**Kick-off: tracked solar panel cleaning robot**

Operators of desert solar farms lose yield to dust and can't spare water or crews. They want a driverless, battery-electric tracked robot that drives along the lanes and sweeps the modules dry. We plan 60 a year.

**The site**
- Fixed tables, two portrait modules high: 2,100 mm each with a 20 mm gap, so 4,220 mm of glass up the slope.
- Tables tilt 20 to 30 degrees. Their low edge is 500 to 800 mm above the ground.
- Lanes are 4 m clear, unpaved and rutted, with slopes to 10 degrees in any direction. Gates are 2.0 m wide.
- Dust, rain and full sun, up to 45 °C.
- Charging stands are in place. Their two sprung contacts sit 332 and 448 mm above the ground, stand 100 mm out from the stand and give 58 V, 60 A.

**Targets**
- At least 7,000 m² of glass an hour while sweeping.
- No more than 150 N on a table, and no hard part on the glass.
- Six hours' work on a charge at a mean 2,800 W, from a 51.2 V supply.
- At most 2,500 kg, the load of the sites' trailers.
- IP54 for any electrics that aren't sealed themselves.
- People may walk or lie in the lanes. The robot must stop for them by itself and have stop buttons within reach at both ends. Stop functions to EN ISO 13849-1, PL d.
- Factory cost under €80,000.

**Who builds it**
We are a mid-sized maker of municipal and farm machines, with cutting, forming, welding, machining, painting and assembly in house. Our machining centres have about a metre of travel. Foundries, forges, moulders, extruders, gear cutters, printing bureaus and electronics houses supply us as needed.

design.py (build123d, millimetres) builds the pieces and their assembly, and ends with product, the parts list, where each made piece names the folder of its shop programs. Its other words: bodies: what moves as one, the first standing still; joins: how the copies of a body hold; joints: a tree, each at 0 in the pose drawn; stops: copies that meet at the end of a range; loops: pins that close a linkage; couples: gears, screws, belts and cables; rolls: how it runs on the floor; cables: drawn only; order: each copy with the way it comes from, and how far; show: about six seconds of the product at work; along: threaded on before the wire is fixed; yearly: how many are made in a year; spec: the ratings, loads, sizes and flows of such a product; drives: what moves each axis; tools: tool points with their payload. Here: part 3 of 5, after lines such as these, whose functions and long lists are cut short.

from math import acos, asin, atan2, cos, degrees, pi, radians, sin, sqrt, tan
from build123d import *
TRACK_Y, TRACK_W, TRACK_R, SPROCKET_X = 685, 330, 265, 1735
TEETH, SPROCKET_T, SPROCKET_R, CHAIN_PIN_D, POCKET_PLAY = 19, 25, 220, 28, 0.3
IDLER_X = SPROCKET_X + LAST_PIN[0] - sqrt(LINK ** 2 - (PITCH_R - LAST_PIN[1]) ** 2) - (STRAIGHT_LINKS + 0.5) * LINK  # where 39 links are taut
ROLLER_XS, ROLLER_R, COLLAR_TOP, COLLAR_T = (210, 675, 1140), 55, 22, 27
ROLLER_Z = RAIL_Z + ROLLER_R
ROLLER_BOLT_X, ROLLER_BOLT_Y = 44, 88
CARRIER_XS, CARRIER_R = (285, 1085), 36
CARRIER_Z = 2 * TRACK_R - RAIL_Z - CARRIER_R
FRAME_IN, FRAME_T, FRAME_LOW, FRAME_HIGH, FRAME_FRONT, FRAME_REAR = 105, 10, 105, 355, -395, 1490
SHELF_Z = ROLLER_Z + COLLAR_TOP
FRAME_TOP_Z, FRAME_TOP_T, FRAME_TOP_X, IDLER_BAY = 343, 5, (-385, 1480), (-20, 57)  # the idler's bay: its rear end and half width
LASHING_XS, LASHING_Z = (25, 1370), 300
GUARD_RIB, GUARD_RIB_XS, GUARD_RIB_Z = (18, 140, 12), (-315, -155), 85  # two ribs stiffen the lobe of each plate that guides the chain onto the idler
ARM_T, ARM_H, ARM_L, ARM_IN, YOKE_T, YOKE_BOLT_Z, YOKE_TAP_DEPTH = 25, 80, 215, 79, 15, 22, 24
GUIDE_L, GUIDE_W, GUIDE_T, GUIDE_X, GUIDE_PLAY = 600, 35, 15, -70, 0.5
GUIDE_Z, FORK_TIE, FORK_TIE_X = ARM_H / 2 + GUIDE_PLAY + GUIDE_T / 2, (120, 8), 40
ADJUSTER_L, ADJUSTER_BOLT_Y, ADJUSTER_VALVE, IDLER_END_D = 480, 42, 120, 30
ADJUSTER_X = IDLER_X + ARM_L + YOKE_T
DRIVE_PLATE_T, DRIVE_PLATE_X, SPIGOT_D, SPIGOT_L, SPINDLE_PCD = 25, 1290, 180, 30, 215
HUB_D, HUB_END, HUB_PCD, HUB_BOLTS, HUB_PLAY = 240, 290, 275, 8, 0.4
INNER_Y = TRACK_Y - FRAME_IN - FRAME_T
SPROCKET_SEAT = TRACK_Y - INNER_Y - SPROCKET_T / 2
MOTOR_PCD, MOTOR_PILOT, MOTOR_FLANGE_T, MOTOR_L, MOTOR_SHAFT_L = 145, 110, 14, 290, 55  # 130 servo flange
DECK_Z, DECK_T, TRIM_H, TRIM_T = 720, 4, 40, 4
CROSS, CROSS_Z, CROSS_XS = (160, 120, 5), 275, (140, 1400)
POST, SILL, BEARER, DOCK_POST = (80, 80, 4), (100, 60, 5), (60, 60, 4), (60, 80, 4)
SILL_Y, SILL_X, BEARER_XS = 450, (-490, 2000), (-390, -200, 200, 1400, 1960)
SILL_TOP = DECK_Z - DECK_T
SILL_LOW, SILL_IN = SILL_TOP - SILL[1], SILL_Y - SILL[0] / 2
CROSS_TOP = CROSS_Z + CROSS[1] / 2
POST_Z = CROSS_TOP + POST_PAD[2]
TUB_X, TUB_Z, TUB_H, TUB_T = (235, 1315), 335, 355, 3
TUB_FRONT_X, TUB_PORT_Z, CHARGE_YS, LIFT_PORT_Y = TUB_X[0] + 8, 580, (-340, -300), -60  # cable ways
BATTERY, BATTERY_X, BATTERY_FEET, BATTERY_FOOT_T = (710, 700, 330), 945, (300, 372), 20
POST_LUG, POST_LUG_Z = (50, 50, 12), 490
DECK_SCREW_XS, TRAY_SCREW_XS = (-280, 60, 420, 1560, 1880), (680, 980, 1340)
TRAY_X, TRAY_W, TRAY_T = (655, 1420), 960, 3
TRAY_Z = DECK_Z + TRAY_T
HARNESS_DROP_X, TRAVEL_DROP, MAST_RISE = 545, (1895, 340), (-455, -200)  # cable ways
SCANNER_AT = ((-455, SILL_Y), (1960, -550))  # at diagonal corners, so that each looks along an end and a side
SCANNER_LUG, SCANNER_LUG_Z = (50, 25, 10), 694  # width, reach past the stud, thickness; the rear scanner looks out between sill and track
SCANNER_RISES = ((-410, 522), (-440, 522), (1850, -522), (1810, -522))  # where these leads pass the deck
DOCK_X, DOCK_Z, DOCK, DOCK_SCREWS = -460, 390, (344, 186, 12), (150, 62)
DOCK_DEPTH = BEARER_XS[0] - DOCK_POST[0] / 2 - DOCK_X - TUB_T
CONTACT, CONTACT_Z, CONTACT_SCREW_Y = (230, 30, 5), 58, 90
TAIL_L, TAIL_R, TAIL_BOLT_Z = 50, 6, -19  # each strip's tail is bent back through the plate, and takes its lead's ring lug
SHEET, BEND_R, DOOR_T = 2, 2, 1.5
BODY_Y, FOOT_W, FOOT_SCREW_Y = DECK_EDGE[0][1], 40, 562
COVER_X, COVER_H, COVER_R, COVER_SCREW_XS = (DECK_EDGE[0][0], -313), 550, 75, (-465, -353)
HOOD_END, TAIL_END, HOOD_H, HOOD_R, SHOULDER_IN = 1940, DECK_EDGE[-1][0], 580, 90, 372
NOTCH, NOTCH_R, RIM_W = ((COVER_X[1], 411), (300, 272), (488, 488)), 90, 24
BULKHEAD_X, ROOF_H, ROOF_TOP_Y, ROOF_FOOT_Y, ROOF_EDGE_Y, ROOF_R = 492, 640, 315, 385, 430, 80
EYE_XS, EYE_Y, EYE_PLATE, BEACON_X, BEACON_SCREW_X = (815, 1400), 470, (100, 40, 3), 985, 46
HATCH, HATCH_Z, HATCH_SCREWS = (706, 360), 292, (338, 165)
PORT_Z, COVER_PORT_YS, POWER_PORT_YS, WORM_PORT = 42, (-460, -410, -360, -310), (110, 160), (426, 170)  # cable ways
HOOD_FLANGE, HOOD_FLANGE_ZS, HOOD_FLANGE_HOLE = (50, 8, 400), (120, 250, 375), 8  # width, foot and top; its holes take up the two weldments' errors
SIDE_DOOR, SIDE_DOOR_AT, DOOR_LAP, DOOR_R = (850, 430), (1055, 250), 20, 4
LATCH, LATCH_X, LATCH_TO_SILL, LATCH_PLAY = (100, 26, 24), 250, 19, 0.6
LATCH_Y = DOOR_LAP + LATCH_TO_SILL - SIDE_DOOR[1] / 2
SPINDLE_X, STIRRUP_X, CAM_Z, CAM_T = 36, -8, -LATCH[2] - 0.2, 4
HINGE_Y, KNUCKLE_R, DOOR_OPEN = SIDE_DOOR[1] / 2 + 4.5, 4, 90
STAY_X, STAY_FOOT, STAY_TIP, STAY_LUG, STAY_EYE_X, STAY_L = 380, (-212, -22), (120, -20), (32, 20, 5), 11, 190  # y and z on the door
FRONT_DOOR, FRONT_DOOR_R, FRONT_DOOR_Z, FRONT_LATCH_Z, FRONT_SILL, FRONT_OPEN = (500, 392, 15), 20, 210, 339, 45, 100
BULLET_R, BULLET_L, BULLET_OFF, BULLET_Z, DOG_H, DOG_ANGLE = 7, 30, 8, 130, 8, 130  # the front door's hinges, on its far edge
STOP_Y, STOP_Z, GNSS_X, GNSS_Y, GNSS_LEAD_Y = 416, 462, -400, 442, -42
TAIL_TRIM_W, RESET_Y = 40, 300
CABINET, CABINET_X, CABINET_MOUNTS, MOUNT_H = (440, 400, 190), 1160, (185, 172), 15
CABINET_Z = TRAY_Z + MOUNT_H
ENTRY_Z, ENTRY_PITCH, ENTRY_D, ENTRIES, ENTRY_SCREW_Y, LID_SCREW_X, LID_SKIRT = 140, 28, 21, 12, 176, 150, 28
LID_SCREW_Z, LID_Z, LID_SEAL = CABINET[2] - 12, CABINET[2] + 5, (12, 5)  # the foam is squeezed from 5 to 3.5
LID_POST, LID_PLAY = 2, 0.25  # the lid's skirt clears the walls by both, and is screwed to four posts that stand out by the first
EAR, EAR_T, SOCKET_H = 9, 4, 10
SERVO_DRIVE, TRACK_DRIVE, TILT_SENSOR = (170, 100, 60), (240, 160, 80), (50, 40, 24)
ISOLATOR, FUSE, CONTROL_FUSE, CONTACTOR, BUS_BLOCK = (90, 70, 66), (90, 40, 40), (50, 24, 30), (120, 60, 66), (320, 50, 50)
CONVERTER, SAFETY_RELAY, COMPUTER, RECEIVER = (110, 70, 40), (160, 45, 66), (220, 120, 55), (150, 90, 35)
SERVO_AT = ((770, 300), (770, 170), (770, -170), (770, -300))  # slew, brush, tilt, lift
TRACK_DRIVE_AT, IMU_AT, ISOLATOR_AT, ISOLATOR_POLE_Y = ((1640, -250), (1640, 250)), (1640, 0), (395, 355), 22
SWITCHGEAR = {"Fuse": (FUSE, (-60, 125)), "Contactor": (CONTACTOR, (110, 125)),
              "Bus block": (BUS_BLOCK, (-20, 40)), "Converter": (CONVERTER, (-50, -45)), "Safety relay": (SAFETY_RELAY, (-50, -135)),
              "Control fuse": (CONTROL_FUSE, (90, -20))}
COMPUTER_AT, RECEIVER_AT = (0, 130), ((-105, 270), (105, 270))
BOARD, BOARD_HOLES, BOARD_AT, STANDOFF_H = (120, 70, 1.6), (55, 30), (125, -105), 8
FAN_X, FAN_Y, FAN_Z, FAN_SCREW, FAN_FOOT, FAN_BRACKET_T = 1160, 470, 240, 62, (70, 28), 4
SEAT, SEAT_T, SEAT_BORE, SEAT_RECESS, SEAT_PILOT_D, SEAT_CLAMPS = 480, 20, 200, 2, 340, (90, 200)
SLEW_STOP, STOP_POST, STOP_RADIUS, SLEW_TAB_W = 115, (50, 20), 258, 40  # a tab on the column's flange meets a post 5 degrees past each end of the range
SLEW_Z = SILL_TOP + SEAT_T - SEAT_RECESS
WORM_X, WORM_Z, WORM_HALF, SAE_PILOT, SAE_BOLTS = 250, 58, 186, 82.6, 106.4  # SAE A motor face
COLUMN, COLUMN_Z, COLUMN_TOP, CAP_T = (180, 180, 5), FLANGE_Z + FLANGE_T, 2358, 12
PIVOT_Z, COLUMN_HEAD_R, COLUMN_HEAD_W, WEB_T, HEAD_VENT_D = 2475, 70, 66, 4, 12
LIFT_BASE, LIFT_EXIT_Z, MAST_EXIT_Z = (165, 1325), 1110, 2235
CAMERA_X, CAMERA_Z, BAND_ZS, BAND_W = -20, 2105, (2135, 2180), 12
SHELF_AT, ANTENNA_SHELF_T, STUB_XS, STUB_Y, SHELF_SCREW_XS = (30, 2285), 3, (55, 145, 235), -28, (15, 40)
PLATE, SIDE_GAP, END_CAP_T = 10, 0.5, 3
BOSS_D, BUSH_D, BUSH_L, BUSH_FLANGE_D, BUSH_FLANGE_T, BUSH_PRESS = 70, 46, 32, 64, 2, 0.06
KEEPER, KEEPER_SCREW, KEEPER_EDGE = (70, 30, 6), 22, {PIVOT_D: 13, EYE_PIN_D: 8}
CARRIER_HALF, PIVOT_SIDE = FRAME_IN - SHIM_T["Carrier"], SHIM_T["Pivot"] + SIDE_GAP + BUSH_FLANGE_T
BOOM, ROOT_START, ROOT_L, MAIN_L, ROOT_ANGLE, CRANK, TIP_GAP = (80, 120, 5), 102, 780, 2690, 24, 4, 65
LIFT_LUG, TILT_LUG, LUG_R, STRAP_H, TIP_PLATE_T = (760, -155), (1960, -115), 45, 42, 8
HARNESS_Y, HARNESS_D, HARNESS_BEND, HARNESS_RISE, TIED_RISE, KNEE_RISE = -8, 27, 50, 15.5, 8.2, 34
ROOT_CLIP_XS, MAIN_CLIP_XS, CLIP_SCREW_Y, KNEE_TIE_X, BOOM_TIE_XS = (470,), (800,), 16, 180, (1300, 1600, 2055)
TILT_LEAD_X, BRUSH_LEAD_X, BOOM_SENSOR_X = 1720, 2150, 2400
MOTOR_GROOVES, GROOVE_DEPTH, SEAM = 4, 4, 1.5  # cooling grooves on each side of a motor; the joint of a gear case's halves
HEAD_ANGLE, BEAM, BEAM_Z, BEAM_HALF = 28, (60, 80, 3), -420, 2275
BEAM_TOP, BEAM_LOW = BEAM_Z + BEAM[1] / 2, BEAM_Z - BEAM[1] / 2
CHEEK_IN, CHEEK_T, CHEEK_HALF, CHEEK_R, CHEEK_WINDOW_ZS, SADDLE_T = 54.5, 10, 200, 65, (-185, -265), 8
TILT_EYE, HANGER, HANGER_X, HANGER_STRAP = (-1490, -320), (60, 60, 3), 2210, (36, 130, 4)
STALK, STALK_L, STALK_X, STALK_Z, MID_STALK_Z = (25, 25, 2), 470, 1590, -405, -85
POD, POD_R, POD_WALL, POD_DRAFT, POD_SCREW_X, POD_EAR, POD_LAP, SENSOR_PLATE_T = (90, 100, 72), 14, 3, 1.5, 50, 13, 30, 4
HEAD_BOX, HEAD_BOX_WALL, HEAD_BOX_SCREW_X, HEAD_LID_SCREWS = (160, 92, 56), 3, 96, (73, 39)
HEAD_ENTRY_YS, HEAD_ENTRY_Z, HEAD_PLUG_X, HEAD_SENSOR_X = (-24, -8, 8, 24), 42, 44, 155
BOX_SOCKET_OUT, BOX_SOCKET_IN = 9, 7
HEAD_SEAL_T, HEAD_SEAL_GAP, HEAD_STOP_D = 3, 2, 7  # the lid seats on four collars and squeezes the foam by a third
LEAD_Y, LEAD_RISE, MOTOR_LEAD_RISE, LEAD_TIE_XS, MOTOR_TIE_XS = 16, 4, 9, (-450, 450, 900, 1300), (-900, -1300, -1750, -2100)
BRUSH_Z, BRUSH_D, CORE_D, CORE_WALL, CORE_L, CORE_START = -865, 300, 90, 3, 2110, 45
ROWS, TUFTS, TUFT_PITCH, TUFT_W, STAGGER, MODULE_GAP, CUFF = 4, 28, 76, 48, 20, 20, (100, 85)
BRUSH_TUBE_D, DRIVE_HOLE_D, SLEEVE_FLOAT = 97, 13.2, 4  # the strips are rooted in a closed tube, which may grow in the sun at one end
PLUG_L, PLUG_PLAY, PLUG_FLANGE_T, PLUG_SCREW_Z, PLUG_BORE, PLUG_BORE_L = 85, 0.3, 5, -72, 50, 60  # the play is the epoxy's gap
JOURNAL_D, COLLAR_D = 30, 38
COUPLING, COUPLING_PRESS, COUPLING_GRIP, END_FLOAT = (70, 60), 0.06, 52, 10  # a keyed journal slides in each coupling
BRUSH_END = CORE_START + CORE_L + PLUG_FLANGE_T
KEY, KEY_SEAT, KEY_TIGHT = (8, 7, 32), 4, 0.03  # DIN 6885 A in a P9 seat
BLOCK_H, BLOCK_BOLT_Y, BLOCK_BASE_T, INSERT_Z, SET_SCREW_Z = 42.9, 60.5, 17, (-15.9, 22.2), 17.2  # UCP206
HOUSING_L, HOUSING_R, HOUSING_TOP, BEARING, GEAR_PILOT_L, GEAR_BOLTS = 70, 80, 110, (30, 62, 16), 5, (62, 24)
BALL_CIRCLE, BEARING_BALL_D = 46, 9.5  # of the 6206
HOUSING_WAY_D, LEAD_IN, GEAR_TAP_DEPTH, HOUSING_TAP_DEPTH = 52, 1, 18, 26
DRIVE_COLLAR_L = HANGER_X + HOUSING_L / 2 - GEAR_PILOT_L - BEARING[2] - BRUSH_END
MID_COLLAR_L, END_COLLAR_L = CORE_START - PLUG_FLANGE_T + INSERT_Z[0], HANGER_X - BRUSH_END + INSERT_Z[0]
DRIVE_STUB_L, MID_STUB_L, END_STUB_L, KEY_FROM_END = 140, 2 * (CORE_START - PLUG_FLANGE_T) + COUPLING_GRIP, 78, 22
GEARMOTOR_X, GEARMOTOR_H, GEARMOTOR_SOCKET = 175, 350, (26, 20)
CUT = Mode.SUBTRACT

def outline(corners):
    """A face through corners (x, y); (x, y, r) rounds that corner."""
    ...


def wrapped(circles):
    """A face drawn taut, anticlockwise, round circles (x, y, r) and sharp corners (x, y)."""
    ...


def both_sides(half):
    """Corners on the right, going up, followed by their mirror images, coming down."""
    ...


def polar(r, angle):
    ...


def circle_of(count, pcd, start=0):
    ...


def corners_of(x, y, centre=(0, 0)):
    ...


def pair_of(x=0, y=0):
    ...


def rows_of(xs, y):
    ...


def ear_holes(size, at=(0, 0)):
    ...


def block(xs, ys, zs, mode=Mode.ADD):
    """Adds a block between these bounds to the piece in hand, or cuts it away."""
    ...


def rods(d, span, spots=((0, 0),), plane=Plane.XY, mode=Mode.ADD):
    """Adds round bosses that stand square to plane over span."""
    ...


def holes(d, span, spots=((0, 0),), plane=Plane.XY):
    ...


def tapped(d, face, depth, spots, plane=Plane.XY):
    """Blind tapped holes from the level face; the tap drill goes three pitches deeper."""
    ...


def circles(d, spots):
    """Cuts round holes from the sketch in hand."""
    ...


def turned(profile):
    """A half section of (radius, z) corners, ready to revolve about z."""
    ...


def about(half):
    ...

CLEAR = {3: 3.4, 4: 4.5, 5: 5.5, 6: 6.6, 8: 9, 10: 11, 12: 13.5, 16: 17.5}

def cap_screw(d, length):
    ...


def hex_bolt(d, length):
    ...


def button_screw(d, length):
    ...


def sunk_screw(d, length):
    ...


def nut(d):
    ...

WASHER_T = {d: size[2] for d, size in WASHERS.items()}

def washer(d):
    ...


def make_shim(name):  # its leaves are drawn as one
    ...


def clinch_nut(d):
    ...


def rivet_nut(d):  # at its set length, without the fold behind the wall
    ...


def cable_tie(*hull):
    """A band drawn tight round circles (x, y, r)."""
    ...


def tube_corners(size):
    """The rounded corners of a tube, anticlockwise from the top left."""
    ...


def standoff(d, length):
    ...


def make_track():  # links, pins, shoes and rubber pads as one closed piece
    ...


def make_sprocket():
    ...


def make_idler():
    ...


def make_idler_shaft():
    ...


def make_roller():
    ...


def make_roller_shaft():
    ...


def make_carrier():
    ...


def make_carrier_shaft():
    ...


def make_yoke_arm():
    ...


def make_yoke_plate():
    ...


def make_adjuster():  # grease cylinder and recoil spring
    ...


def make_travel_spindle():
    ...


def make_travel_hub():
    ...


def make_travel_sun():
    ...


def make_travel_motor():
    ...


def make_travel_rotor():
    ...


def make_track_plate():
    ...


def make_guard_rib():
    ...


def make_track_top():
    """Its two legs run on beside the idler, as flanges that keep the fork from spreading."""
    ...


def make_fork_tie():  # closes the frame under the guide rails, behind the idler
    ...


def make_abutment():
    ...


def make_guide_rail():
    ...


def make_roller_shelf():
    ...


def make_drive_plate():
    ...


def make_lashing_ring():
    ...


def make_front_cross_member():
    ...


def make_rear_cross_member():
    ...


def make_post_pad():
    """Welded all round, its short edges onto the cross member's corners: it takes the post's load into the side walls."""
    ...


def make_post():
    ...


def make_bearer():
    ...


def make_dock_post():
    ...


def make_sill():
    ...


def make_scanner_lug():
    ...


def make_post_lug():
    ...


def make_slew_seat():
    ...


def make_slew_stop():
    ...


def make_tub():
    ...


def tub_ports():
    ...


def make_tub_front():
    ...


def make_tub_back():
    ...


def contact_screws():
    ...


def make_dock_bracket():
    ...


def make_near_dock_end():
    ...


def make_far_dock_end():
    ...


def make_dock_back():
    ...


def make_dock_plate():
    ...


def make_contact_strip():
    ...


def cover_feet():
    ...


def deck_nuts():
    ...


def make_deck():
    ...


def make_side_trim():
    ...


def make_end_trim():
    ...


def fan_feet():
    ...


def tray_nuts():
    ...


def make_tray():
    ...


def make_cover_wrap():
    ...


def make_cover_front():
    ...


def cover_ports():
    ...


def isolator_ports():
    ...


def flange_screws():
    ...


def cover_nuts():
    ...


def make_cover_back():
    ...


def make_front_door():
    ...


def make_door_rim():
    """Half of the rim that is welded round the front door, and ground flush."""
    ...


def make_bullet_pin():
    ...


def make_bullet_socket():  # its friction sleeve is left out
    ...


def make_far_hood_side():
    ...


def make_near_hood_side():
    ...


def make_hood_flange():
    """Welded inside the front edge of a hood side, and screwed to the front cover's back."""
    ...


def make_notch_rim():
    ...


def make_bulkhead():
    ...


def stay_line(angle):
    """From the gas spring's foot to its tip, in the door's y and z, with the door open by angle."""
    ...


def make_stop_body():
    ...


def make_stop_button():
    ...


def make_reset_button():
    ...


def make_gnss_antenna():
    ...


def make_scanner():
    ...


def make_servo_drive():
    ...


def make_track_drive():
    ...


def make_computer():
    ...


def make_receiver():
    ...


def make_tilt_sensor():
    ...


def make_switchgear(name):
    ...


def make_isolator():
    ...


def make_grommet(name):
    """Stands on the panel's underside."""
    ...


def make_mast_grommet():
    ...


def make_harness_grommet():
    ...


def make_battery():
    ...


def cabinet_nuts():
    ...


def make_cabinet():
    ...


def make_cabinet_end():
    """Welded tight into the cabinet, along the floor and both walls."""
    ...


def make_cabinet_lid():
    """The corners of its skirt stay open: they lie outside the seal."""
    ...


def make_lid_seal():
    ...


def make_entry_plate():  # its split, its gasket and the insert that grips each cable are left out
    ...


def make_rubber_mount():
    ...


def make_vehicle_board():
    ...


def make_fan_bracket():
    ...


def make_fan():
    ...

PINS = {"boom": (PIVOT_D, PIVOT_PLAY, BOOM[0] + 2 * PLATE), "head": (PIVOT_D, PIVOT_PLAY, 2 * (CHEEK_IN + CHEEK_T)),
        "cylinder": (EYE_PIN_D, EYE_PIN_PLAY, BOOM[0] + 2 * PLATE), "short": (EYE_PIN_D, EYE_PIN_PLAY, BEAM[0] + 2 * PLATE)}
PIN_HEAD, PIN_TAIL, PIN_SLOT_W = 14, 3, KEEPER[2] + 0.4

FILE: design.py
def make_lead_tie():
    return cable_tie(*tube_corners(BEAM), *((y, BEAM[1] / 2 + LEAD_RISE, 2.5) for y in (LEAD_Y, -LEAD_Y)))


def make_motor_tie():
    return cable_tie(*tube_corners(BEAM), (0, BEAM[1] / 2 + MOTOR_LEAD_RISE, 8))


def make_sensor_plate():
    with BuildPart() as plate:
        with BuildSketch():
            RectangleRounded(*POD[:2], POD_R)
            with Locations((0, -POD[1] / 2)):
                RectangleRounded(STALK[0] + 12, 2 * POD_LAP, 4)
            SlotOverall(2 * POD_SCREW_X + POD_EAR, POD_EAR)
            Circle(15.25, mode=CUT)
            circles(4, pair_of(x=POD_SCREW_X))
        extrude(amount=-SENSOR_PLATE_T)
    return plate.part


def pod_body(inset):
    length, width, height = POD
    with BuildPart() as body:
        with BuildSketch():
            RectangleRounded(length - 2 * inset, width - 2 * inset, POD_R - inset)
        extrude(amount=height - inset, taper=POD_DRAFT)
        fillet(body.edges().group_by(Axis.Z)[-1], 8 - inset)
    return body.part


def make_pod():
    with BuildPart() as pod:
        add(pod_body(0))
        with BuildSketch():  # screw ears
            SlotOverall(2 * POD_SCREW_X + POD_EAR, POD_EAR)
            circles(CLEAR[4], pair_of(x=POD_SCREW_X))
        extrude(amount=POD_WALL)
        ear_roots = pod.edges().filter_by(lambda edge: abs(abs(edge.center().X) - POD[0] / 2) < 0.2 and 0 < edge.center().Z < 2 * POD_WALL)
        fillet(ear_roots, 1)
        add(pod_body(POD_WALL), mode=CUT)
        with BuildSketch(Plane.XZ.offset(POD[1] / 2)):  # cable slot
            add(outline(both_sides([(4, 0), (3.4, STALK[1] + 8, 1.5)])))
        extrude(amount=-2 * POD_WALL, mode=CUT)
    return pod.part


def make_ultrasonic_sensor():  # M30 x 1.5
    with BuildPart() as sensor:
        with BuildSketch(Plane.XY.offset(-SENSOR_PLATE_T)):
            RegularPolygon(18, 6, major_radius=False)
        extrude(amount=-5)
        rods(30, (-28, 18))
        rods(20, (18, 40))
    return sensor.part


def make_head_box():
    length, width, height = HEAD_BOX
    with BuildPart() as case:
        with BuildSketch():
            RectangleRounded(length, width, 7)
        extrude(amount=height - HEAD_SEAL_GAP)
        with BuildSketch():
            RectangleRounded(2 * HEAD_BOX_SCREW_X + 16, 26, 5)
            circles(CLEAR[5], pair_of(x=HEAD_BOX_SCREW_X))
        extrude(amount=EAR_T)
        with BuildSketch(Plane.XY.offset(HEAD_BOX_WALL)):
            RectangleRounded(length - 2 * HEAD_BOX_WALL, width - 2 * HEAD_BOX_WALL, 4)
        extrude(amount=height, mode=CUT)
        rods(11, (0, height - HEAD_SEAL_GAP), corners_of(*HEAD_LID_SCREWS))
        rods(HEAD_STOP_D, (0, height), corners_of(*HEAD_LID_SCREWS))
        holes(2.7, (height - 14, height), corners_of(*HEAD_LID_SCREWS))
        rods(8, (0, HEAD_BOX_WALL + STANDOFF_H), corners_of(*BOARD_HOLES))
        holes(2.3, (2, HEAD_BOX_WALL + STANDOFF_H), corners_of(*BOARD_HOLES))
        holes(CLEAR[8] - 0.5, about(length), [(y, HEAD_ENTRY_Z) for y in HEAD_ENTRY_YS], Plane.YZ)
    return case.part


def make_box_socket():  # M8, fitted from inside
    with BuildPart() as socket:
        rods(8, (0, HEAD_BOX_WALL + BOX_SOCKET_OUT))
        rods(12, (-BOX_SOCKET_IN, 0))
    return socket.part


def make_socket_nut():
    with BuildPart() as ring:
        with BuildSketch():
            RegularPolygon(5, 6, major_radius=False)
            Circle(4, mode=CUT)
        extrude(amount=2.5)
    return ring.part


def make_head_seal():
    length, width = (side / 2 - 7 for side in HEAD_BOX[:2])
    with BuildPart() as seal:
        with BuildSketch():
            RectangleRounded(*HEAD_BOX[:2], 7)
            add(outline(both_sides([(length - 12, -width, 3), (length, 12 - width, 3), (length, width - 12, 3), (length - 12, width, 3)])), mode=CUT)
            circles(HEAD_STOP_D, corners_of(*HEAD_LID_SCREWS))
        extrude(amount=HEAD_SEAL_T)
    return seal.part


def make_head_lid():
    with BuildPart() as lid:
        with BuildSketch():
            RectangleRounded(*HEAD_BOX[:2], 7)
            circles(4, corners_of(*HEAD_LID_SCREWS))
        extrude(amount=SHEET)
    return lid.part


# Brush. Its pieces lie along z, with keys toward +x, away from the beam.

def core_holes():
    inset = -PLUG_SCREW_Z - PLUG_FLANGE_T
    return [(0, inset), (0, CORE_L - inset)]


def make_core():
    with BuildPart() as core:
        rods(CORE_D, (0, CORE_L))
        holes(CORE_D - 2 * CORE_WALL, (0, CORE_L))
        holes(CLEAR[8], about(CORE_D), core_holes(), Plane.XZ)
    return core.part


def make_bristles():  # limp strips, drawn flung out as they are in work
    """Every second row is shifted by half a pitch, and sweeps the gaps of the row before. The two long rows begin with a fan."""
    root, tip = BRUSH_TUBE_D / 2 - 0.5, BRUSH_D / 2
    first = (CORE_L - (TUFTS - 1) * TUFT_PITCH) / 2
    lean = CORE_START + first - (MODULE_GAP + TUFT_W) / 2
    section = outline([polar(root, -16), polar(0.7 * tip, -14), polar(tip, -6), polar(tip, 20), polar(0.7 * tip, 22), polar(root, 16)])
    with BuildPart() as tuft:
        extrude(section, amount=TUFT_W / 2, both=True)
    with BuildPart() as fan:
        extrude(section, amount=TUFT_W / 2 + lean, dir=(0, 0, -1))
        revolve(turned([(0, -TUFT_W / 2), (root + 4, -TUFT_W / 2), (tip, -TUFT_W / 2 - lean), (0, -TUFT_W / 2 - lean)]), Axis.Z, mode=CUT)
    with BuildPart() as sleeve:
        rods(BRUSH_TUBE_D, (0, CORE_L))
        for span in ((0, CUFF[1]), (CORE_L - CUFF[1], CORE_L)):
            rods(CUFF[0], span)
        with Locations(*(Pos(0, 0, first + (k + (1 - row % 2) / 2) * TUFT_PITCH) * Rot(0, 0, k % 2 * STAGGER + 360 * row / ROWS)
                         for row in range(ROWS) for k in range(TUFTS - 1 + row % 2))):
            add(tuft.part)
        with Locations(*(Pos(0, 0, first) * Rot(0, 0, 360 * row / ROWS) for row in range(1, ROWS, 2))):
            add(fan.part)
        holes(CORE_D + 0.4, (0, CORE_L))
        holes(DRIVE_HOLE_D, about(CUFF[0]), core_holes()[:1], Plane.XZ)  # the heads of the core's screws drive the sleeve
        with BuildSketch(Plane.XZ):
            with Locations(core_holes()[1]):
                SlotOverall(DRIVE_HOLE_D + 2 * SLEEVE_FLOAT, DRIVE_HOLE_D, rotation=90)
        extrude(amount=CUFF[0], both=True, mode=CUT)
    return sleeve.part


def plug_profile():
    r = (CORE_D - PLUG_PLAY) / 2 - CORE_WALL
    return [(r - 1, -PLUG_L), (r, 1 - PLUG_L), (r, -PLUG_FLANGE_T), (CORE_D / 2, -PLUG_FLANGE_T), (CORE_D / 2, 0)]


def stub_profile(collar, length):
    """Half section of a stub's collar and journal, from the plug's flange on."""
    r = JOURNAL_D / 2 - 0.01
    return [(COLLAR_D / 2, 0), (COLLAR_D / 2, collar), (r, collar), (r, length - 1), (r - 1, length)]

def drive_profile():
    """Half section of the drive stub, from the end in the coupling. The ball bearing's seat is k5."""
    r, seat = JOURNAL_D / 2 - 0.01, DRIVE_COLLAR_L + BEARING[2]
    return [(r - 1, -COUPLING_GRIP), (r, 1 - COUPLING_GRIP), (r, END_FLOAT), (COLLAR_D / 2, END_FLOAT), (COLLAR_D / 2, DRIVE_COLLAR_L),
            (r + 0.015, DRIVE_COLLAR_L), (r + 0.015, seat), (r, seat + 0.5), (r, DRIVE_STUB_L - 1), (r - 1, DRIVE_STUB_L)]


STUBS = {"middle": (MID_COLLAR_L, MID_STUB_L), "end": (END_COLLAR_L, END_STUB_L)}
DRIVE_KEY_ZS, MID_KEY_Z, KEYWAY_TO = (DRIVE_STUB_L - KEY_FROM_END, KEY_FROM_END - COUPLING_GRIP), MID_STUB_L - KEY_FROM_END, JOURNAL_D / 2 + 3.3


def keyseats(zs):
    with BuildPart() as seats:
        with BuildSketch(Plane.YZ.offset(JOURNAL_D / 2 - KEY_SEAT)):
            with Locations(*((0, z) for z in zs)):
                SlotOverall(KEY[2] - KEY_TIGHT, KEY[0] - KEY_TIGHT, rotation=90)
        extrude(amount=KEY[1])
    return seats.part


def stub(name):
    floor = PLUG_BORE_L - PLUG_L
    with BuildPart() as piece:
        revolve(turned([(0, floor), (PLUG_BORE / 2, floor), (PLUG_BORE / 2, -PLUG_L), *plug_profile(), *stub_profile(*STUBS[name]), (0, STUBS[name][1])]), Axis.Z)
        holes(8, about(CORE_D), [(0, PLUG_SCREW_Z)], Plane.XZ)
    return piece.part


def make_drive_stub():
    seats = keyseats(DRIVE_KEY_ZS)
    with BuildPart() as piece:
        revolve(turned([(0, -COUPLING_GRIP), *drive_profile(), (0, DRIVE_STUB_L)]), Axis.Z)
        add(seats, mode=CUT)
    return piece.part


def make_middle_stub():
    blank, seat = stub("middle"), keyseats([MID_KEY_Z])
    with BuildPart() as piece:
        add(blank)
        add(seat, mode=CUT)
    return piece.part


def make_end_stub():
    return stub("end")


def coupling_seat():
    """Half section of the coupling's seat, from its lead-in down to its shoulder."""
    r, depth = COUPLING[0] / 2, COUPLING[1]
    return [(r + 1, 0), (r, -1), (r, -depth), (PLUG_BORE / 2, -depth)]


def make_coupling_plug():
    with BuildPart() as socket:
        revolve(turned([(PLUG_BORE / 2, -PLUG_L), *plug_profile(), *coupling_seat()]), Axis.Z)
        holes(8, about(CORE_D), [(0, PLUG_SCREW_Z)], Plane.XZ)
    return socket.part


def make_coupling():  # rubber bonded between two steel sleeves
    r, length = (COUPLING[0] + COUPLING_PRESS) / 2, COUPLING[1]
    with BuildPart() as bush:
        revolve(turned([(JOURNAL_D / 2, -length), (r - 1, -length), (r, 1 - length), (r, 0), (r - 3, 0), (r - 3, -2), (KEYWAY_TO + 4, -2), (KEYWAY_TO + 4, 0),
                        (JOURNAL_D / 2 + 1, 0), (JOURNAL_D / 2, -1)]), Axis.Z)
        block((0, KEYWAY_TO), about(KEY[0] / 2), (-length, 0), CUT)
    return bush.part


def make_pillow_block():
    with BuildPart() as housing:
        block((-BLOCK_H, BLOCK_BASE_T - BLOCK_H), about(82.5), about(24))
        with BuildSketch():
            add(wrapped([(0, 0, 41), (-BLOCK_H, 44), (-BLOCK_H, -44)]))
        extrude(amount=10, both=True)
        holes(62, about(24))
        with BuildSketch(Plane.YZ):
            with Locations(*pair_of(x=BLOCK_BOLT_Y)):
                SlotOverall(21, 17)
        extrude(amount=-BLOCK_H, mode=CUT)
    return housing.part


def make_bearing_insert():
    with BuildPart() as insert:
        rods(42, INSERT_Z)
        rods(61.9, about(9))
        holes(JOURNAL_D, INSERT_Z)
        holes(6, (0, 25), [(0, SET_SCREW_Z)], Plane.YZ)
    return insert.part


def make_drive_housing():
    half = HOUSING_L / 2
    with BuildPart() as housing:
        with BuildSketch():
            add(wrapped([(0, 0, HOUSING_R), (-HOUSING_TOP, HOUSING_R), (-HOUSING_TOP, -HOUSING_R)]))
            Circle(HOUSING_WAY_D / 2, mode=CUT)
        extrude(amount=half, both=True)
        holes(BEARING[1], (half - GEAR_PILOT_L - BEARING[2], half))
        chamfer(housing.faces().sort_by(Axis.Z)[-1].inner_wires()[0].edges(), LEAD_IN)
        tapped(8, half, -GEAR_TAP_DEPTH, corners_of(*GEAR_BOLTS[::-1]))
        tapped(12, -HOUSING_TOP, HOUSING_TAP_DEPTH, pair_of(x=BLOCK_BOLT_Y), Plane.YZ)
    return housing.part


def make_bearing_inner():  # with its balls as one ring
    with BuildPart() as ring:
        rods(BALL_CIRCLE - 0.1, (0, BEARING[2]))
        with Locations((0, 0, BEARING[2] / 2)):
            Torus(BALL_CIRCLE / 2, BEARING_BALL_D / 2)
        holes(BEARING[0], (0, BEARING[2]))
    return ring.part


def make_bearing_outer():
    with BuildPart() as ring:
        rods(BEARING[1], (0, BEARING[2]))
        holes(BALL_CIRCLE, (0, BEARING[2]))
        with Locations((0, 0, BEARING[2] / 2)):
            Torus(BALL_CIRCLE / 2, BEARING_BALL_D / 2 + 0.05, mode=CUT)
    return ring.part


def make_gearmotor():
    with BuildPart() as motor:
        with BuildSketch():
            RectangleRounded(96, 148, 16)
            circles(CLEAR[8], corners_of(*GEAR_BOLTS[::-1]))
        extrude(amount=12)
        rods(BEARING[1] - 0.04, (-GEAR_PILOT_L, 0))
        with BuildSketch(Plane.XZ):
            add(outline([(45, 12), (52, GEARMOTOR_X + 48, 30), (-70, GEARMOTOR_X + 48), (-70, 70), (-45, 12)]))
        extrude(amount=48, both=True)
        with BuildSketch(Plane.YZ.offset(-70)):
            with Locations((0, GEARMOTOR_X)):
                RectangleRounded(100, 100, 18)
        extrude(amount=100 - GEARMOTOR_H)
        rods(80, (-GEARMOTOR_H, -70), [(0, GEARMOTOR_X)], Plane.YZ)
        rods(GEARMOTOR_SOCKET[0], (-GEARMOTOR_H - GEARMOTOR_SOCKET[1], -70), [(0, GEARMOTOR_X)], Plane.YZ)
        with BuildSketch(Plane.YZ.offset(-70)):  # the joint of motor and gear case
            with Locations((0, GEARMOTOR_X)):
                Rectangle(100, 100)
                RectangleRounded(100 - 4 * SEAM, 100 - 4 * SEAM, 18 - 2 * SEAM, mode=CUT)
        extrude(amount=-SEAM, mode=CUT)
        rods(10, (GEARMOTOR_X, GEARMOTOR_X + 53), corners_of(34, 28, (-20, 0)))  # heads of the gear cover's screws
        holes(45.2, (-GEAR_PILOT_L, 110))
        holes(54, (-GEAR_PILOT_L, 0))
    return motor.part


def make_gearmotor_shaft():
    with BuildPart() as shaft:
        rods(45, (-GEAR_PILOT_L, 109.8))
        holes(JOURNAL_D, (-GEAR_PILOT_L, 70))
        block((0, KEYWAY_TO), about(KEY[0] / 2), (-GEAR_PILOT_L, 70), CUT)
    return shaft.part


# Places. Of each pair the near one (-y) comes first.

SIDES = (-1, 1)
FLIP = Rot(180, 0, 0)


def aim(origin, z, x=None):
    return Location(Plane(origin, x_dir=x, z_dir=z))


def upright(y, x=0, z=0):
    """For a piece drawn in x and z."""
    return Pos(x, y, z) * Rot(90, 0, 0)


def across(x, z=0, y=0):
    """For a piece drawn in y and z."""
    return aim((x, y, z), (1, 0, 0), (0, 1, 0))


def spots(frame, points, z=0, turn=Pos()):
    return [frame * Pos(x, y, z) * turn for x, y in points]


def at(frame, *point):
    return list((frame * Pos(*point)).position)


def way(frame, *vector):
    return list((frame * Pos(*vector)).position - frame.position)


def strut(foot, tip):
    """A cylinder's places at its two pins."""
    z = (Vector(tip) - Vector(foot)).normalized()
    return [aim(end, z, (z.Z, 0, -z.X)) for end in (foot, tip)]


PLATE_YS = [side * TRACK_Y + wall * (FRAME_IN + FRAME_T / 2) for side in SIDES for wall in SIDES]
WALLS = [(side, wall) for side in SIDES for wall in SIDES]
DRIVES = [aim((SPROCKET_X, side * INNER_Y, TRACK_R), (0, side, 0), (1, 0, 0)) for side in SIDES]
MOTORS = [drive * Pos(0, 0, -SPIGOT_L) for drive in DRIVES]
IDLERS = [upright(side * TRACK_Y, IDLER_X, TRACK_R) for side in SIDES]
YOKES = [across(ADJUSTER_X, TRACK_R, side * TRACK_Y) for side in SIDES]
ROLLERS = [upright(side * TRACK_Y, x, ROLLER_Z) for side in SIDES for x in ROLLER_XS]
CARRIERS = [upright(side * TRACK_Y, x, CARRIER_Z) for side in SIDES for x in CARRIER_XS]
DECK, TRAY, CABINET_FLOOR = Pos(0, 0, DECK_Z), Pos(0, 0, TRAY_Z), Pos(CABINET_X, 0, CABINET_Z + SHEET)
DOCK_FACE = aim((DOCK_X, 0, DOCK_Z), (-1, 0, 0), (0, -1, 0))
COVER_BACK = aim((COVER_X[1] - SHEET, 0, DECK_Z), (-1, 0, 0), (0, -1, 0))
COVER_FACE = aim((COVER_X[0], 0, DECK_Z), (-1, 0, 0), (0, -1, 0))
TAIL_FACE = across(TAIL_END, DECK_Z)
STOPS = spots(COVER_FACE, [(-side * STOP_Y, STOP_Z) for side in SIDES]) + spots(TAIL_FACE, [(side * STOP_Y, STOP_Z) for side in SIDES])
RESET = TAIL_FACE * Pos(RESET_Y, STOP_Z)
SCANNERS = [Pos(*SCANNER_AT[0], SILL_LOW) * FLIP, Pos(*SCANNER_AT[1], SCANNER_LUG_Z) * Rot(0, 0, 90) * FLIP]
FLANGE_SCREWS = spots(across(COVER_X[1], DECK_Z), flange_screws())
POST_LUGS = [Pos(CROSS_XS[0] - (POST[0] + POST_LUG[0]) / 2, side * SILL_Y, POST_LUG_Z) for side in SIDES]
DOCK_ENDS = [DOCK_FACE * across(x) for x in (DOCK[0] / 2 - 2 - TUB_T, 2 - DOCK[0] / 2)]
TAILS = [DOCK_FACE * across(CONTACT[0] / 2, TAIL_BOLT_Z, y) for y in about(CONTACT_Z)]
TUB_FRONT = across(TUB_FRONT_X, TUB_Z)
FRONT_PANEL = COVER_FACE * Pos(0, FRONT_DOOR_Z, FRONT_DOOR[2]) * Rot(0, 180, 0)
FRONT_LATCH = COVER_FACE * Pos(0, FRONT_LATCH_Z, FRONT_DOOR[2]) * Rot(0, 0, 180)
DOORS = [aim((SIDE_DOOR_AT[0], side * BODY_Y, DECK_Z + SIDE_DOOR_AT[1]), (0, side, 0), (-side, 0, 0)) for side in SIDES]
HINGES = [door * Pos(0, HINGE_Y) for door in DOORS]
LATCHES = [*(door * Pos(x, LATCH_Y, DOOR_T) for door in DOORS for x in about(LATCH_X)), FRONT_LATCH]
SPINDLES = [latch * Pos(SPINDLE_X, 0) for latch in LATCHES]
STAY_LUGS = [door * Plane.YZ.offset(STAY_X).location * Pos(*end) for door in DOORS for end in (STAY_FOOT, STAY_TIP)]
STAY_EYES = [lug * Pos(0, 0, -STAY_EYE_X) * Rot(0, 0, degrees(atan2(stay_line(0).Y, stay_line(0).X))) for lug in STAY_LUGS]
BULLETS = [aim((COVER_X[0] - BULLET_OFF, FRONT_DOOR[0] / 2 + BULLET_OFF, DECK_Z + FRONT_DOOR_Z + z), (0, 0, 1), (0, 1, 0)) for z in about(BULLET_Z)]
HATCH_FACE = aim((BULKHEAD_X, 0, DECK_Z + HATCH_Z), (-1, 0, 0), (0, -1, 0))
GNSS = spots(DECK, rows_of([GNSS_X], GNSS_Y), COVER_H)
EYES = spots(DECK, rows_of(EYE_XS, EYE_Y), HOOD_H)
BEACON = DECK * Pos(BEACON_X, 0, ROOF_H)
FANS = [Pos(FAN_X, side * FAN_Y, TRAY_Z) * Rot(0, 0, 90 - 90 * side) for side in SIDES]
ENTRY_PLATES = [aim((CABINET_X + side * CABINET[0] / 2, 0, CABINET_Z + ENTRY_Z), (side, 0, 0), (0, 1, 0)) for side in SIDES]
LID = Pos(CABINET_X, 0, CABINET_Z + LID_Z) * FLIP
LID_SCREWS = [aim((CABINET_X + x, side * CABINET[1] / 2, CABINET_Z + LID_SCREW_Z), (0, side, 0)) for side in SIDES for x in about(LID_SCREW_X)]
SERVO_DRIVES, TRACK_DRIVES = spots(TRAY, SERVO_AT), spots(DECK, TRACK_DRIVE_AT)
SWITCHES = {name: CABINET_FLOOR * Pos(*spot) for name, (_, spot) in SWITCHGEAR.items()}
COMPUTER_PLACE, RECEIVERS = COVER_BACK * Pos(*COMPUTER_AT), spots(COVER_BACK, RECEIVER_AT)
VEHICLE_BOARD = CABINET_FLOOR * Pos(*BOARD_AT, STANDOFF_H)
BATTERY_PLACE, ISOLATOR_PLACE = Pos(BATTERY_X, 0, TUB_Z + TUB_T), DECK * Pos(*ISOLATOR_AT)
BULKHEAD = across(BULKHEAD_X, DECK_Z)
SLEW = Pos(0, 0, SLEW_Z)
WORM = upright(WORM_HALF, WORM_X, SLEW_Z + WORM_Z)
CAMERA = Pos(CAMERA_X, -COLUMN[0] / 2, CAMERA_Z)
SHELF = Pos(SHELF_AT[0], -COLUMN[0] / 2, SHELF_AT[1])
STUB_ANTENNAS = spots(SHELF, [(x, STUB_Y) for x in STUB_XS])
PIVOT = Pos(0, 0, PIVOT_Z)
ROOT = PIVOT * Rot(0, -ROOT_ANGLE, 0)
MAIN = ROOT * Pos(ROOT_L, 0, 0) * Rot(0, CRANK, 0)
TIP = MAIN * Pos(MAIN_L, 0, 0)
ROOT_TOP, MAIN_TOP = ROOT * Pos(0, 0, BOOM[1] / 2), MAIN * Pos(0, 0, BOOM[1] / 2)
CLIPS = spots(ROOT_TOP, [(x, 0) for x in ROOT_CLIP_XS]) + spots(MAIN_TOP, [(x, 0) for x in MAIN_CLIP_XS])
HEAD = Pos(TIP.position) * Rot(0, -HEAD_ANGLE, 0)
SADDLE_TOP = HEAD * Pos(0, 0, BEAM_TOP + SADDLE_T)
HEAD_BOARD = SADDLE_TOP * Pos(0, 0, HEAD_BOX_WALL + STANDOFF_H)
BOX_SOCKETS = [SADDLE_TOP * aim((end * (HEAD_BOX[0] / 2 - HEAD_BOX_WALL), y, HEAD_ENTRY_Z), (end, 0, 0)) for end in SIDES for y in HEAD_ENTRY_YS]
TILT_SENSORS = [DECK * Pos(*IMU_AT), MAIN_TOP * Pos(BOOM_SENSOR_X, 0), SADDLE_TOP * Pos(HEAD_SENSOR_X, 0)]
STALKS = [HEAD * Pos(x, 0, z) * Rot(0, 0, 90 - 90 * side) * Pos(0, y)
          for x, y, z in ((-STALK_X, BEAM[0] / 2, STALK_Z), (0, CHEEK_IN + CHEEK_T, MID_STALK_Z), (STALK_X, BEAM[0] / 2, STALK_Z)) for side in SIDES]
PODS = [stalk * Pos(0, STALK_L + POD[1] / 2, -STALK[1] / 2) for stalk in STALKS]
LIFT = strut((LIFT_BASE[0], 0, LIFT_BASE[1]), at(ROOT, LIFT_LUG[0], 0, LIFT_LUG[1]))
TILT = strut(at(MAIN, TILT_LUG[0], 0, TILT_LUG[1]), at(HEAD, TILT_EYE[0], 0, TILT_EYE[1]))
UPPER = HEAD * Pos(0, 0, BRUSH_Z) * Rot(0, 90, 0)
LOWER = UPPER * FLIP
BLOCKS = [UPPER, UPPER * Pos(0, 0, HANGER_X)]
HOUSING = LOWER * Pos(0, 0, HANGER_X)
GEARMOTOR = HOUSING * Pos(0, 0, HOUSING_L / 2)
PLUGS = [LOWER * Pos(0, 0, BRUSH_END), UPPER * Pos(0, 0, PLUG_FLANGE_T - CORE_START), LOWER * Pos(0, 0, PLUG_FLANGE_T - CORE_START), UPPER * Pos(0, 0, BRUSH_END)]
FEET = [HEAD * Pos(x, 0, BRUSH_Z + z) for x, z in ((-HANGER_X, HOUSING_TOP), (0, BLOCK_H), (HANGER_X, BLOCK_H))]

# Each pin: its kind, and its place, with z out of the near plate and x toward the keeper
PIN_PLACES = [(kind, frame * upright(-PINS[kind][2] / 2, *spot) * Rot(0, 0, angle)) for kind, frame, spot, angle in (
    ("boom", ROOT, (0, 0), 0), ("head", HEAD, (0, 0), 90), ("cylinder", Pos(), LIFT_BASE, 180),
    ("cylinder", ROOT, LIFT_LUG, 90), ("cylinder", MAIN, TILT_LUG, 90), ("short", HEAD, TILT_EYE, 270))]
KEEPERS = [place * Pos(KEEPER_EDGE[PINS[kind][0]] + KEEPER[1] / 2, 0) for kind, place in PIN_PLACES]
PIN_SHIMS = [place * Pos(0, 0, -PINS[kind][2] / 2) * turn * Pos(0, 0, PINS[kind][2] / 2 - PLATE) * FLIP for kind, place in PIN_PLACES for turn in (Pos(), FLIP)]
NIPPLES = [PIN_PLACES[0][1] * Pos(0, 0, PIN_HEAD), TIP * Pos(0, 0, BOSS_D / 2)]
KEEPER_SCREWS = [keeper * Pos(2, y, KEEPER[2]) for keeper in KEEPERS for y in about(KEEPER_SCREW)]
BLOCK_BOLTS = [p for foot in FEET[1:] for p in spots(foot, pair_of(y=BLOCK_BOLT_Y), -BLOCK_BASE_T, FLIP)]
DECK_UNITS = [*((SERVO_DRIVE, p) for p in SERVO_DRIVES), *((TRACK_DRIVE, p) for p in TRACK_DRIVES), (TILT_SENSOR, TILT_SENSORS[0]), (ISOLATOR, ISOLATOR_PLACE)]


def on_ears(*units):
    return [p for size, place in units for p in spots(place, ear_holes(size), EAR_T)]


def behind(places, t=SHEET):
    """The far side of a sheet t thick, facing away from it."""
    return [place * Pos(0, 0, -t) * FLIP for place in places]


def placed(piece, places):
    return [piece.moved(place) for place in places]


def paired(frame, y, x=0, z=0):
    return [frame * upright(side * y, x, z) for side in SIDES]


if __name__ == "__main__":
    assembly = Compound(children=[
        *placed(make_track_plate(), [upright(y) for y in PLATE_YS]),  # Track plate
        *placed(make_guide_rail(), [Pos(GUIDE_X, s * TRACK_Y + w * (FRAME_IN - GUIDE_W / 2), TRACK_R + z) for s, w in WALLS for z in about(GUIDE_Z)]),  # Guide rail
        *placed(make_roller_shelf(), [Pos(x, s * TRACK_Y, SHELF_Z) * Rot(0, 0, 90 - 90 * w) for s, w in WALLS for x in ROLLER_XS]),  # Roller shelf
        *placed(make_guard_rib(), [aim((x, y + w * FRAME_T / 2, GUARD_RIB_Z), (w, 0, 0), (0, w, 0)) for y, (_, w) in zip(PLATE_YS, WALLS) for x in GUARD_RIB_XS]),  # Guard rib
        *placed(make_track_top(), [Pos(0, s * TRACK_Y, FRAME_TOP_Z) for s in SIDES]),  # Track top
        *placed(make_fork_tie(), [Pos(FORK_TIE_X, s * TRACK_Y, TRACK_R - GUIDE_Z - GUIDE_T / 2) for s in SIDES]),  # Fork tie
        *placed(make_abutment(), [yoke * Pos(0, 0, ADJUSTER_L) for yoke in YOKES]),  # Abutment
        *placed(make_drive_plate(), paired(Pos(), INNER_Y - DRIVE_PLATE_T / 2, SPROCKET_X, TRACK_R)),  # Drive plate
        *placed(make_lashing_ring(), [aim((x, s * (TRACK_Y + FRAME_IN + FRAME_T), LASHING_Z), (0, s, 0), (-s, 0, 0)) for s in SIDES for x in LASHING_XS]),  # Lashing ring
        upright(INNER_Y, CROSS_XS[0], CROSS_Z) * make_front_cross_member(),  # Front cross member-1
        upright(INNER_Y - DRIVE_PLATE_T, CROSS_XS[1], CROSS_Z) * make_rear_cross_member(),  # Rear cross member-1
        *placed(make_post_pad(), spots(Pos(), rows_of(CROSS_XS, SILL_Y), CROSS_TOP)),  # Post pad
        *placed(make_post(), spots(Pos(), rows_of(CROSS_XS, SILL_Y), POST_Z)),  # Post
        *placed(make_post_lug(), POST_LUGS),  # Post lug
        *placed(make_sill(), [Pos(0, s * SILL_Y, SILL_TOP - SILL[1] / 2) for s in SIDES]),  # Sill
        *placed(rivet_nut(8), spots(Pos(), rows_of(DECK_SCREW_XS + TRAY_SCREW_XS, SILL_Y), SILL_TOP)),  # Sill nut
        SCANNERS[0] * rivet_nut(10),  # Scanner nut-1
        Pos(*SCANNER_AT[1], SCANNER_LUG_Z) * make_scanner_lug(),  # Scanner lug-1
        *placed(make_bearer(), [upright(SILL_IN, x, SILL_TOP - BEARER[1] / 2) for x in BEARER_XS]),  # Bearer
        Pos(0, 0, SILL_TOP) * make_slew_seat(),  # Slew seat-1
        *placed(make_slew_stop(), [Rot(0, 0, 180 + s * SLEW_STOP) * across(STOP_RADIUS, SILL_TOP + SEAT_T, (s * (SLEW_TAB_W + STOP_POST[0]) - STOP_POST[0]) / 2) for s in SIDES]),  # Slew stop
        Pos(0, 0, TUB_Z) * make_tub(),  # Tub-1
        TUB_FRONT * make_tub_front(),  # Tub front-1
        *placed(make_grommet("Tub grommet"), spots(TUB_FRONT, tub_ports())),  # Tub grommet
        TUB_FRONT * Pos(HARNESS_Y, TUB_PORT_Z - TUB_Z) * make_harness_grommet(),  # Harness grommet-1
        across(TUB_X[1] - 8, TUB_Z) * make_tub_back(),  # Tub back-1
        Pos(BEARER_XS[0], 0, SILL_LOW) * FLIP * make_dock_post(),  # Dock post-1
        DOCK_FACE * make_dock_bracket(),  # Dock bracket-1
        DOCK_FACE * Pos(0, 0, -DOCK_DEPTH) * make_dock_back(),  # Dock back-1
        DOCK_ENDS[0] * make_near_dock_end(),  # Near dock end-1
        DOCK_ENDS[1] * make_far_dock_end(),  # Far dock end-1
        *placed(make_grommet("Dock grommet"), spots(DOCK_ENDS[0], [(y, TAIL_BOLT_Z) for y in about(CONTACT_Z)])),  # Dock grommet
        *placed(clinch_nut(6), behind(spots(DOCK_FACE, corners_of(*DOCK_SCREWS)), TUB_T)),  # Dock nut
        DOCK_FACE * make_dock_plate(),  # Dock plate-1
        *placed(washer(6), spots(DOCK_FACE, corners_of(*DOCK_SCREWS), DOCK[2])),  # Dock washer
        *placed(button_screw(6, 25), spots(DOCK_FACE, corners_of(*DOCK_SCREWS), DOCK[2] + WASHER_T[6])),  # Dock screw
        *placed(make_contact_strip(), spots(DOCK_FACE, pair_of(y=CONTACT_Z), DOCK[2])),  # Contact strip
        *placed(sunk_screw(5, 25), spots(DOCK_FACE, contact_screws(), DOCK[2] + CONTACT[2])),  # Contact screw
        *placed(nut(5), spots(DOCK_FACE, contact_screws(), 0, FLIP)),  # Contact nut
        *placed(hex_bolt(8, 20), behind(TAILS, CONTACT[2])),  # Lug bolt
        *placed(washer(8), TAILS),  # Lug washer
        *placed(nut(8), [tail * Pos(0, 0, WASHER_T[8]) for tail in TAILS]),  # Lug nut
        *placed(make_scanner(), SCANNERS),  # Scanner

        *placed(make_track(), IDLERS),  # Track
        *placed(make_idler(), IDLERS),  # Idler
        *placed(make_idler_shaft(), IDLERS),  # Idler shaft
        *placed(make_yoke_arm(), [idler * Pos(0, 0, -w * (ARM_IN + ARM_T / 2)) for idler in IDLERS for w in SIDES]),  # Yoke arm
        *placed(make_yoke_plate(), [yoke * Pos(0, 0, -YOKE_T) for yoke in YOKES]),  # Yoke plate
        *placed(cap_screw(12, 35), [p for yoke in YOKES for p in spots(yoke, corners_of(ARM_IN + ARM_T / 2, YOKE_BOLT_Z))]),  # Yoke screw
        *placed(make_adjuster(), YOKES),  # Adjuster
        *placed(cap_screw(12, 30), [yoke * Pos(x, 0, z) * turn for yoke in YOKES for z, turn in ((-YOKE_T, FLIP), (ADJUSTER_L + YOKE_T, Pos())) for x in about(ADJUSTER_BOLT_Y)]),  # Adjuster screw
        *placed(make_roller(), ROLLERS),  # Roller
        *placed(make_roller_shaft(), ROLLERS),  # Roller shaft
        *placed(hex_bolt(12, 40), [p for r in ROLLERS for p in spots(Pos(r.position), corners_of(ROLLER_BOLT_X, ROLLER_BOLT_Y), COLLAR_TOP - COLLAR_T, FLIP)]),  # Roller bolt
        *placed(make_carrier(), CARRIERS),  # Carrier
        *placed(make_carrier_shaft(), CARRIERS),  # Carrier shaft
        *placed(make_shim("Carrier shim"), [c * turn * Pos(0, 0, CARRIER_HALF) for c in CARRIERS for turn in (Pos(), FLIP)]),  # Carrier shim
        *placed(hex_bolt(12, 30), [c * turn * Pos(0, 0, FRAME_IN + FRAME_T) for c in CARRIERS for turn in (Pos(), FLIP)]),  # Carrier bolt
        *placed(make_travel_spindle(), DRIVES),  # Travel spindle
        *placed(make_travel_hub(), DRIVES),  # Travel hub
        *placed(make_travel_sun(), DRIVES),  # Travel sun
        *placed(cap_screw(12, 45), [p for d in DRIVES for p in spots(d, circle_of(HUB_BOLTS, SPINDLE_PCD), -DRIVE_PLATE_T, FLIP)]),  # Spindle screw
        *placed(make_sprocket(), [d * Pos(0, 0, SPROCKET_SEAT) for d in DRIVES]),  # Sprocket
        *placed(cap_screw(12, 45), [p for d in DRIVES for p in spots(d, circle_of(HUB_BOLTS, HUB_PCD), SPROCKET_SEAT + SPROCKET_T)]),  # Sprocket screw
        *placed(make_travel_motor(), MOTORS),  # Travel motor

        *placed(make_travel_rotor(), MOTORS),  # Travel rotor
        *placed(cap_screw(8, 30), [p for m in MOTORS for p in spots(m, circle_of(4, MOTOR_PCD, 45), -MOTOR_FLANGE_T, FLIP)]),  # Motor screw

        BATTERY_PLACE * make_battery(),  # Battery-1
        *placed(cap_screw(10, 20), spots(BATTERY_PLACE, corners_of(*BATTERY_FEET), -TUB_T, FLIP)),  # Battery screw
        DECK * make_deck(),  # Deck-1
        *placed(make_side_trim(), [Pos(0, 0, DECK_Z - TRIM_H / 2) * turn for turn in (FLIP, Pos())]),  # Side trim
        across(COVER_X[0] - TRIM_T / 2, DECK_Z - TRIM_H / 2) * make_end_trim(),  # Front trim-1
        across(TAIL_END + TRIM_T / 2, DECK_Z - TRIM_H / 2) * make_end_trim(),  # Rear trim-1
        *placed(clinch_nut(5), behind(spots(DECK, deck_nuts()), DECK_T)),  # Deck nut
        *placed(cap_screw(8, 25), spots(DECK, rows_of(DECK_SCREW_XS, SILL_Y)) + spots(TRAY, rows_of(TRAY_SCREW_XS, SILL_Y))),  # Deck screw
        DECK * make_tray(),  # Tray-1
        *placed(clinch_nut(5), behind(spots(TRAY, tray_nuts()[5]), TRAY_T)),  # Tray nut
        *placed(clinch_nut(6), behind(spots(TRAY, tray_nuts()[6]), TRAY_T)),  # Mount nut
        *placed(make_servo_drive(), SERVO_DRIVES),  # Servo drive
        *placed(make_track_drive(), TRACK_DRIVES),  # Track drive
        *placed(make_tilt_sensor(), TILT_SENSORS),  # Tilt sensor
        ISOLATOR_PLACE * make_isolator(),  # Isolator-1
        SWITCHES["Fuse"] * make_switchgear("Fuse"),  # Fuse-1
        SWITCHES["Contactor"] * make_switchgear("Contactor"),  # Contactor-1
        SWITCHES["Bus block"] * make_switchgear("Bus block"),  # Bus block-1
        SWITCHES["Converter"] * make_switchgear("Converter"),  # Converter-1
        SWITCHES["Safety relay"] * make_switchgear("Safety relay"),  # Safety relay-1
        SWITCHES["Control fuse"] * make_switchgear("Control fuse"),  # Control fuse-1
        COMPUTER_PLACE * make_computer(),  # Computer-1
        RECEIVERS[0] * make_receiver(),  # Satellite receiver-1
        RECEIVERS[1] * make_receiver(),  # Radio-1
        *placed(button_screw(5, 10), on_ears(*DECK_UNITS)),  # Unit screw
        *placed(button_screw(5, 10), on_ears(*((SWITCHGEAR[name][0], place) for name, place in SWITCHES.items()))),  # Switchgear screw
        *placed(button_screw(5, 8), on_ears((COMPUTER, COMPUTER_PLACE), *((RECEIVER, place) for place in RECEIVERS))),  # Computer screw
        *placed(make_rubber_mount(), spots(TRAY, tray_nuts()[6])),  # Rubber mount
        Pos(CABINET_X, 0, CABINET_Z) * make_cabinet(),  # Cabinet-1
        *placed(make_cabinet_end(), [aim((CABINET_X + s * CABINET[0] / 2, 0, CABINET_Z), (s, 0, 0), (0, s, 0)) for s in SIDES]),  # Cabinet end
        *placed(clinch_nut(5), behind(spots(CABINET_FLOOR, cabinet_nuts()))),  # Switchgear nut
        *placed(clinch_nut(5), behind([p for plate in ENTRY_PLATES for p in spots(plate, pair_of(x=ENTRY_SCREW_Y))])),  # Entry nut
        *placed(standoff(5, SHEET + LID_POST), [place * Pos(0, 0, -SHEET) for place in LID_SCREWS]),  # Lid nut
        *placed(button_screw(6, 8), spots(CABINET_FLOOR, corners_of(*CABINET_MOUNTS))),  # Cabinet screw
        *placed(standoff(3, SHEET + STANDOFF_H), spots(CABINET_FLOOR, corners_of(*BOARD_HOLES, BOARD_AT), -SHEET)),  # Standoff
        VEHICLE_BOARD * make_vehicle_board(),  # Vehicle board-1
        *placed(cap_screw(3, 6), spots(VEHICLE_BOARD, corners_of(*BOARD_HOLES), BOARD[2])),  # Board screw
        *placed(make_entry_plate(), ENTRY_PLATES),  # Entry plate
        *placed(button_screw(5, 10), [p for plate in ENTRY_PLATES for p in spots(plate, pair_of(x=ENTRY_SCREW_Y), 5)]),  # Entry screw
        LID * make_cabinet_lid(),  # Cabinet lid-1
        LID * make_lid_seal(),  # Lid seal-1
        *placed(button_screw(5, 8), [place * Pos(0, 0, LID_POST + LID_PLAY + DOOR_T) for place in LID_SCREWS]),  # Lid screw
        *placed(make_fan_bracket(), FANS),  # Fan bracket
        *placed(button_screw(5, 10), spots(TRAY, fan_feet(), FAN_BRACKET_T)),  # Bracket screw
        *placed(make_fan(), [fan * aim((0, 0, FAN_Z), (0, 1, 0), (1, 0, 0)) for fan in FANS]),  # Fan
        *placed(button_screw(5, 16), [p for fan in FANS for p in spots(fan * upright(-FAN_BRACKET_T, 0, FAN_Z), corners_of(FAN_SCREW, FAN_SCREW))]),  # Fan screw

        DECK * make_cover_wrap(),  # Cover wrap-1
        across(COVER_X[0], DECK_Z) * make_cover_front(),  # Cover front-1
        across(COVER_X[1] - SHEET, DECK_Z) * make_cover_back(),  # Cover back-1
        *placed(clinch_nut(5), behind(spots(COVER_BACK, cover_nuts()))),  # Computer nut
        *placed(clinch_nut(6), spots(DECK, cover_feet(), SHEET)),  # Clinch nut
        *placed(cap_screw(6, 12), spots(DECK, cover_feet(), -DECK_T, FLIP)),  # Cover screw
        FRONT_PANEL * make_front_door(),  # Front door-1
        *placed(make_door_rim(), [FRONT_PANEL, FRONT_PANEL * Rot(0, 0, 180)]),  # Door rim
        *placed(make_bullet_pin(), BULLETS),  # Front hinge
        *placed(make_bullet_socket(), BULLETS),  # Front hinge socket
        *placed(make_stop_body(), STOPS),  # Stop guard
        *placed(make_stop_button(), STOPS),  # Stop button
        RESET * make_reset_button(),  # Reset button-1
        *placed(nut(22), behind([*STOPS, RESET])),  # Stop nut
        *placed(make_gnss_antenna(), GNSS),  # Satellite antenna
        *placed(nut(12), behind(GNSS)),  # Antenna nut
        DECK * make_near_hood_side(),  # Near hood side-1
        DECK * make_far_hood_side(),  # Far hood side-1
        *placed(make_notch_rim(), paired(DECK, BODY_Y - SHEET - RIM_W / 2)),  # Notch rim
        *placed(make_hood_flange(), [across(COVER_X[1], DECK_Z, s * (BODY_Y - SHEET - HOOD_FLANGE[0] / 2)) for s in SIDES]),  # Hood flange
        *placed(clinch_nut(6), behind(FLANGE_SCREWS)),  # Flange nut
        *placed(washer(6), [place * Pos(0, 0, SHEET) for place in FLANGE_SCREWS]),  # Flange washer
        *placed(cap_screw(6, 12), [place * Pos(0, 0, SHEET + WASHER_T[6]) for place in FLANGE_SCREWS]),  # Flange screw
        BULKHEAD * make_bulkhead(),  # Bulkhead-1
        *placed(make_grommet("Sheet grommet"), spots(BULKHEAD, [*cover_ports(), WORM_PORT]) + spots(across(COVER_X[1] - SHEET, DECK_Z), cover_ports())),  # Sheet grommet
        *placed(make_grommet("Power grommet"), spots(BULKHEAD, isolator_ports())),  # Power grommet
        *placed(make_grommet("Lead grommet"), [antenna * Pos(0, GNSS_LEAD_Y, -SHEET) for antenna in GNSS]),  # Lead grommet
        *placed(make_grommet("Deck grommet"), spots(DECK, rows_of(TRAVEL_DROP[:1], TRAVEL_DROP[1]), -DECK_T)),  # Deck grommet
        *placed(make_grommet("Scanner grommet"), spots(DECK, SCANNER_RISES, -DECK_T)),  # Scanner grommet
        Pos(*MAST_RISE, SILL_TOP) * make_mast_grommet(),  # Mast grommet-1
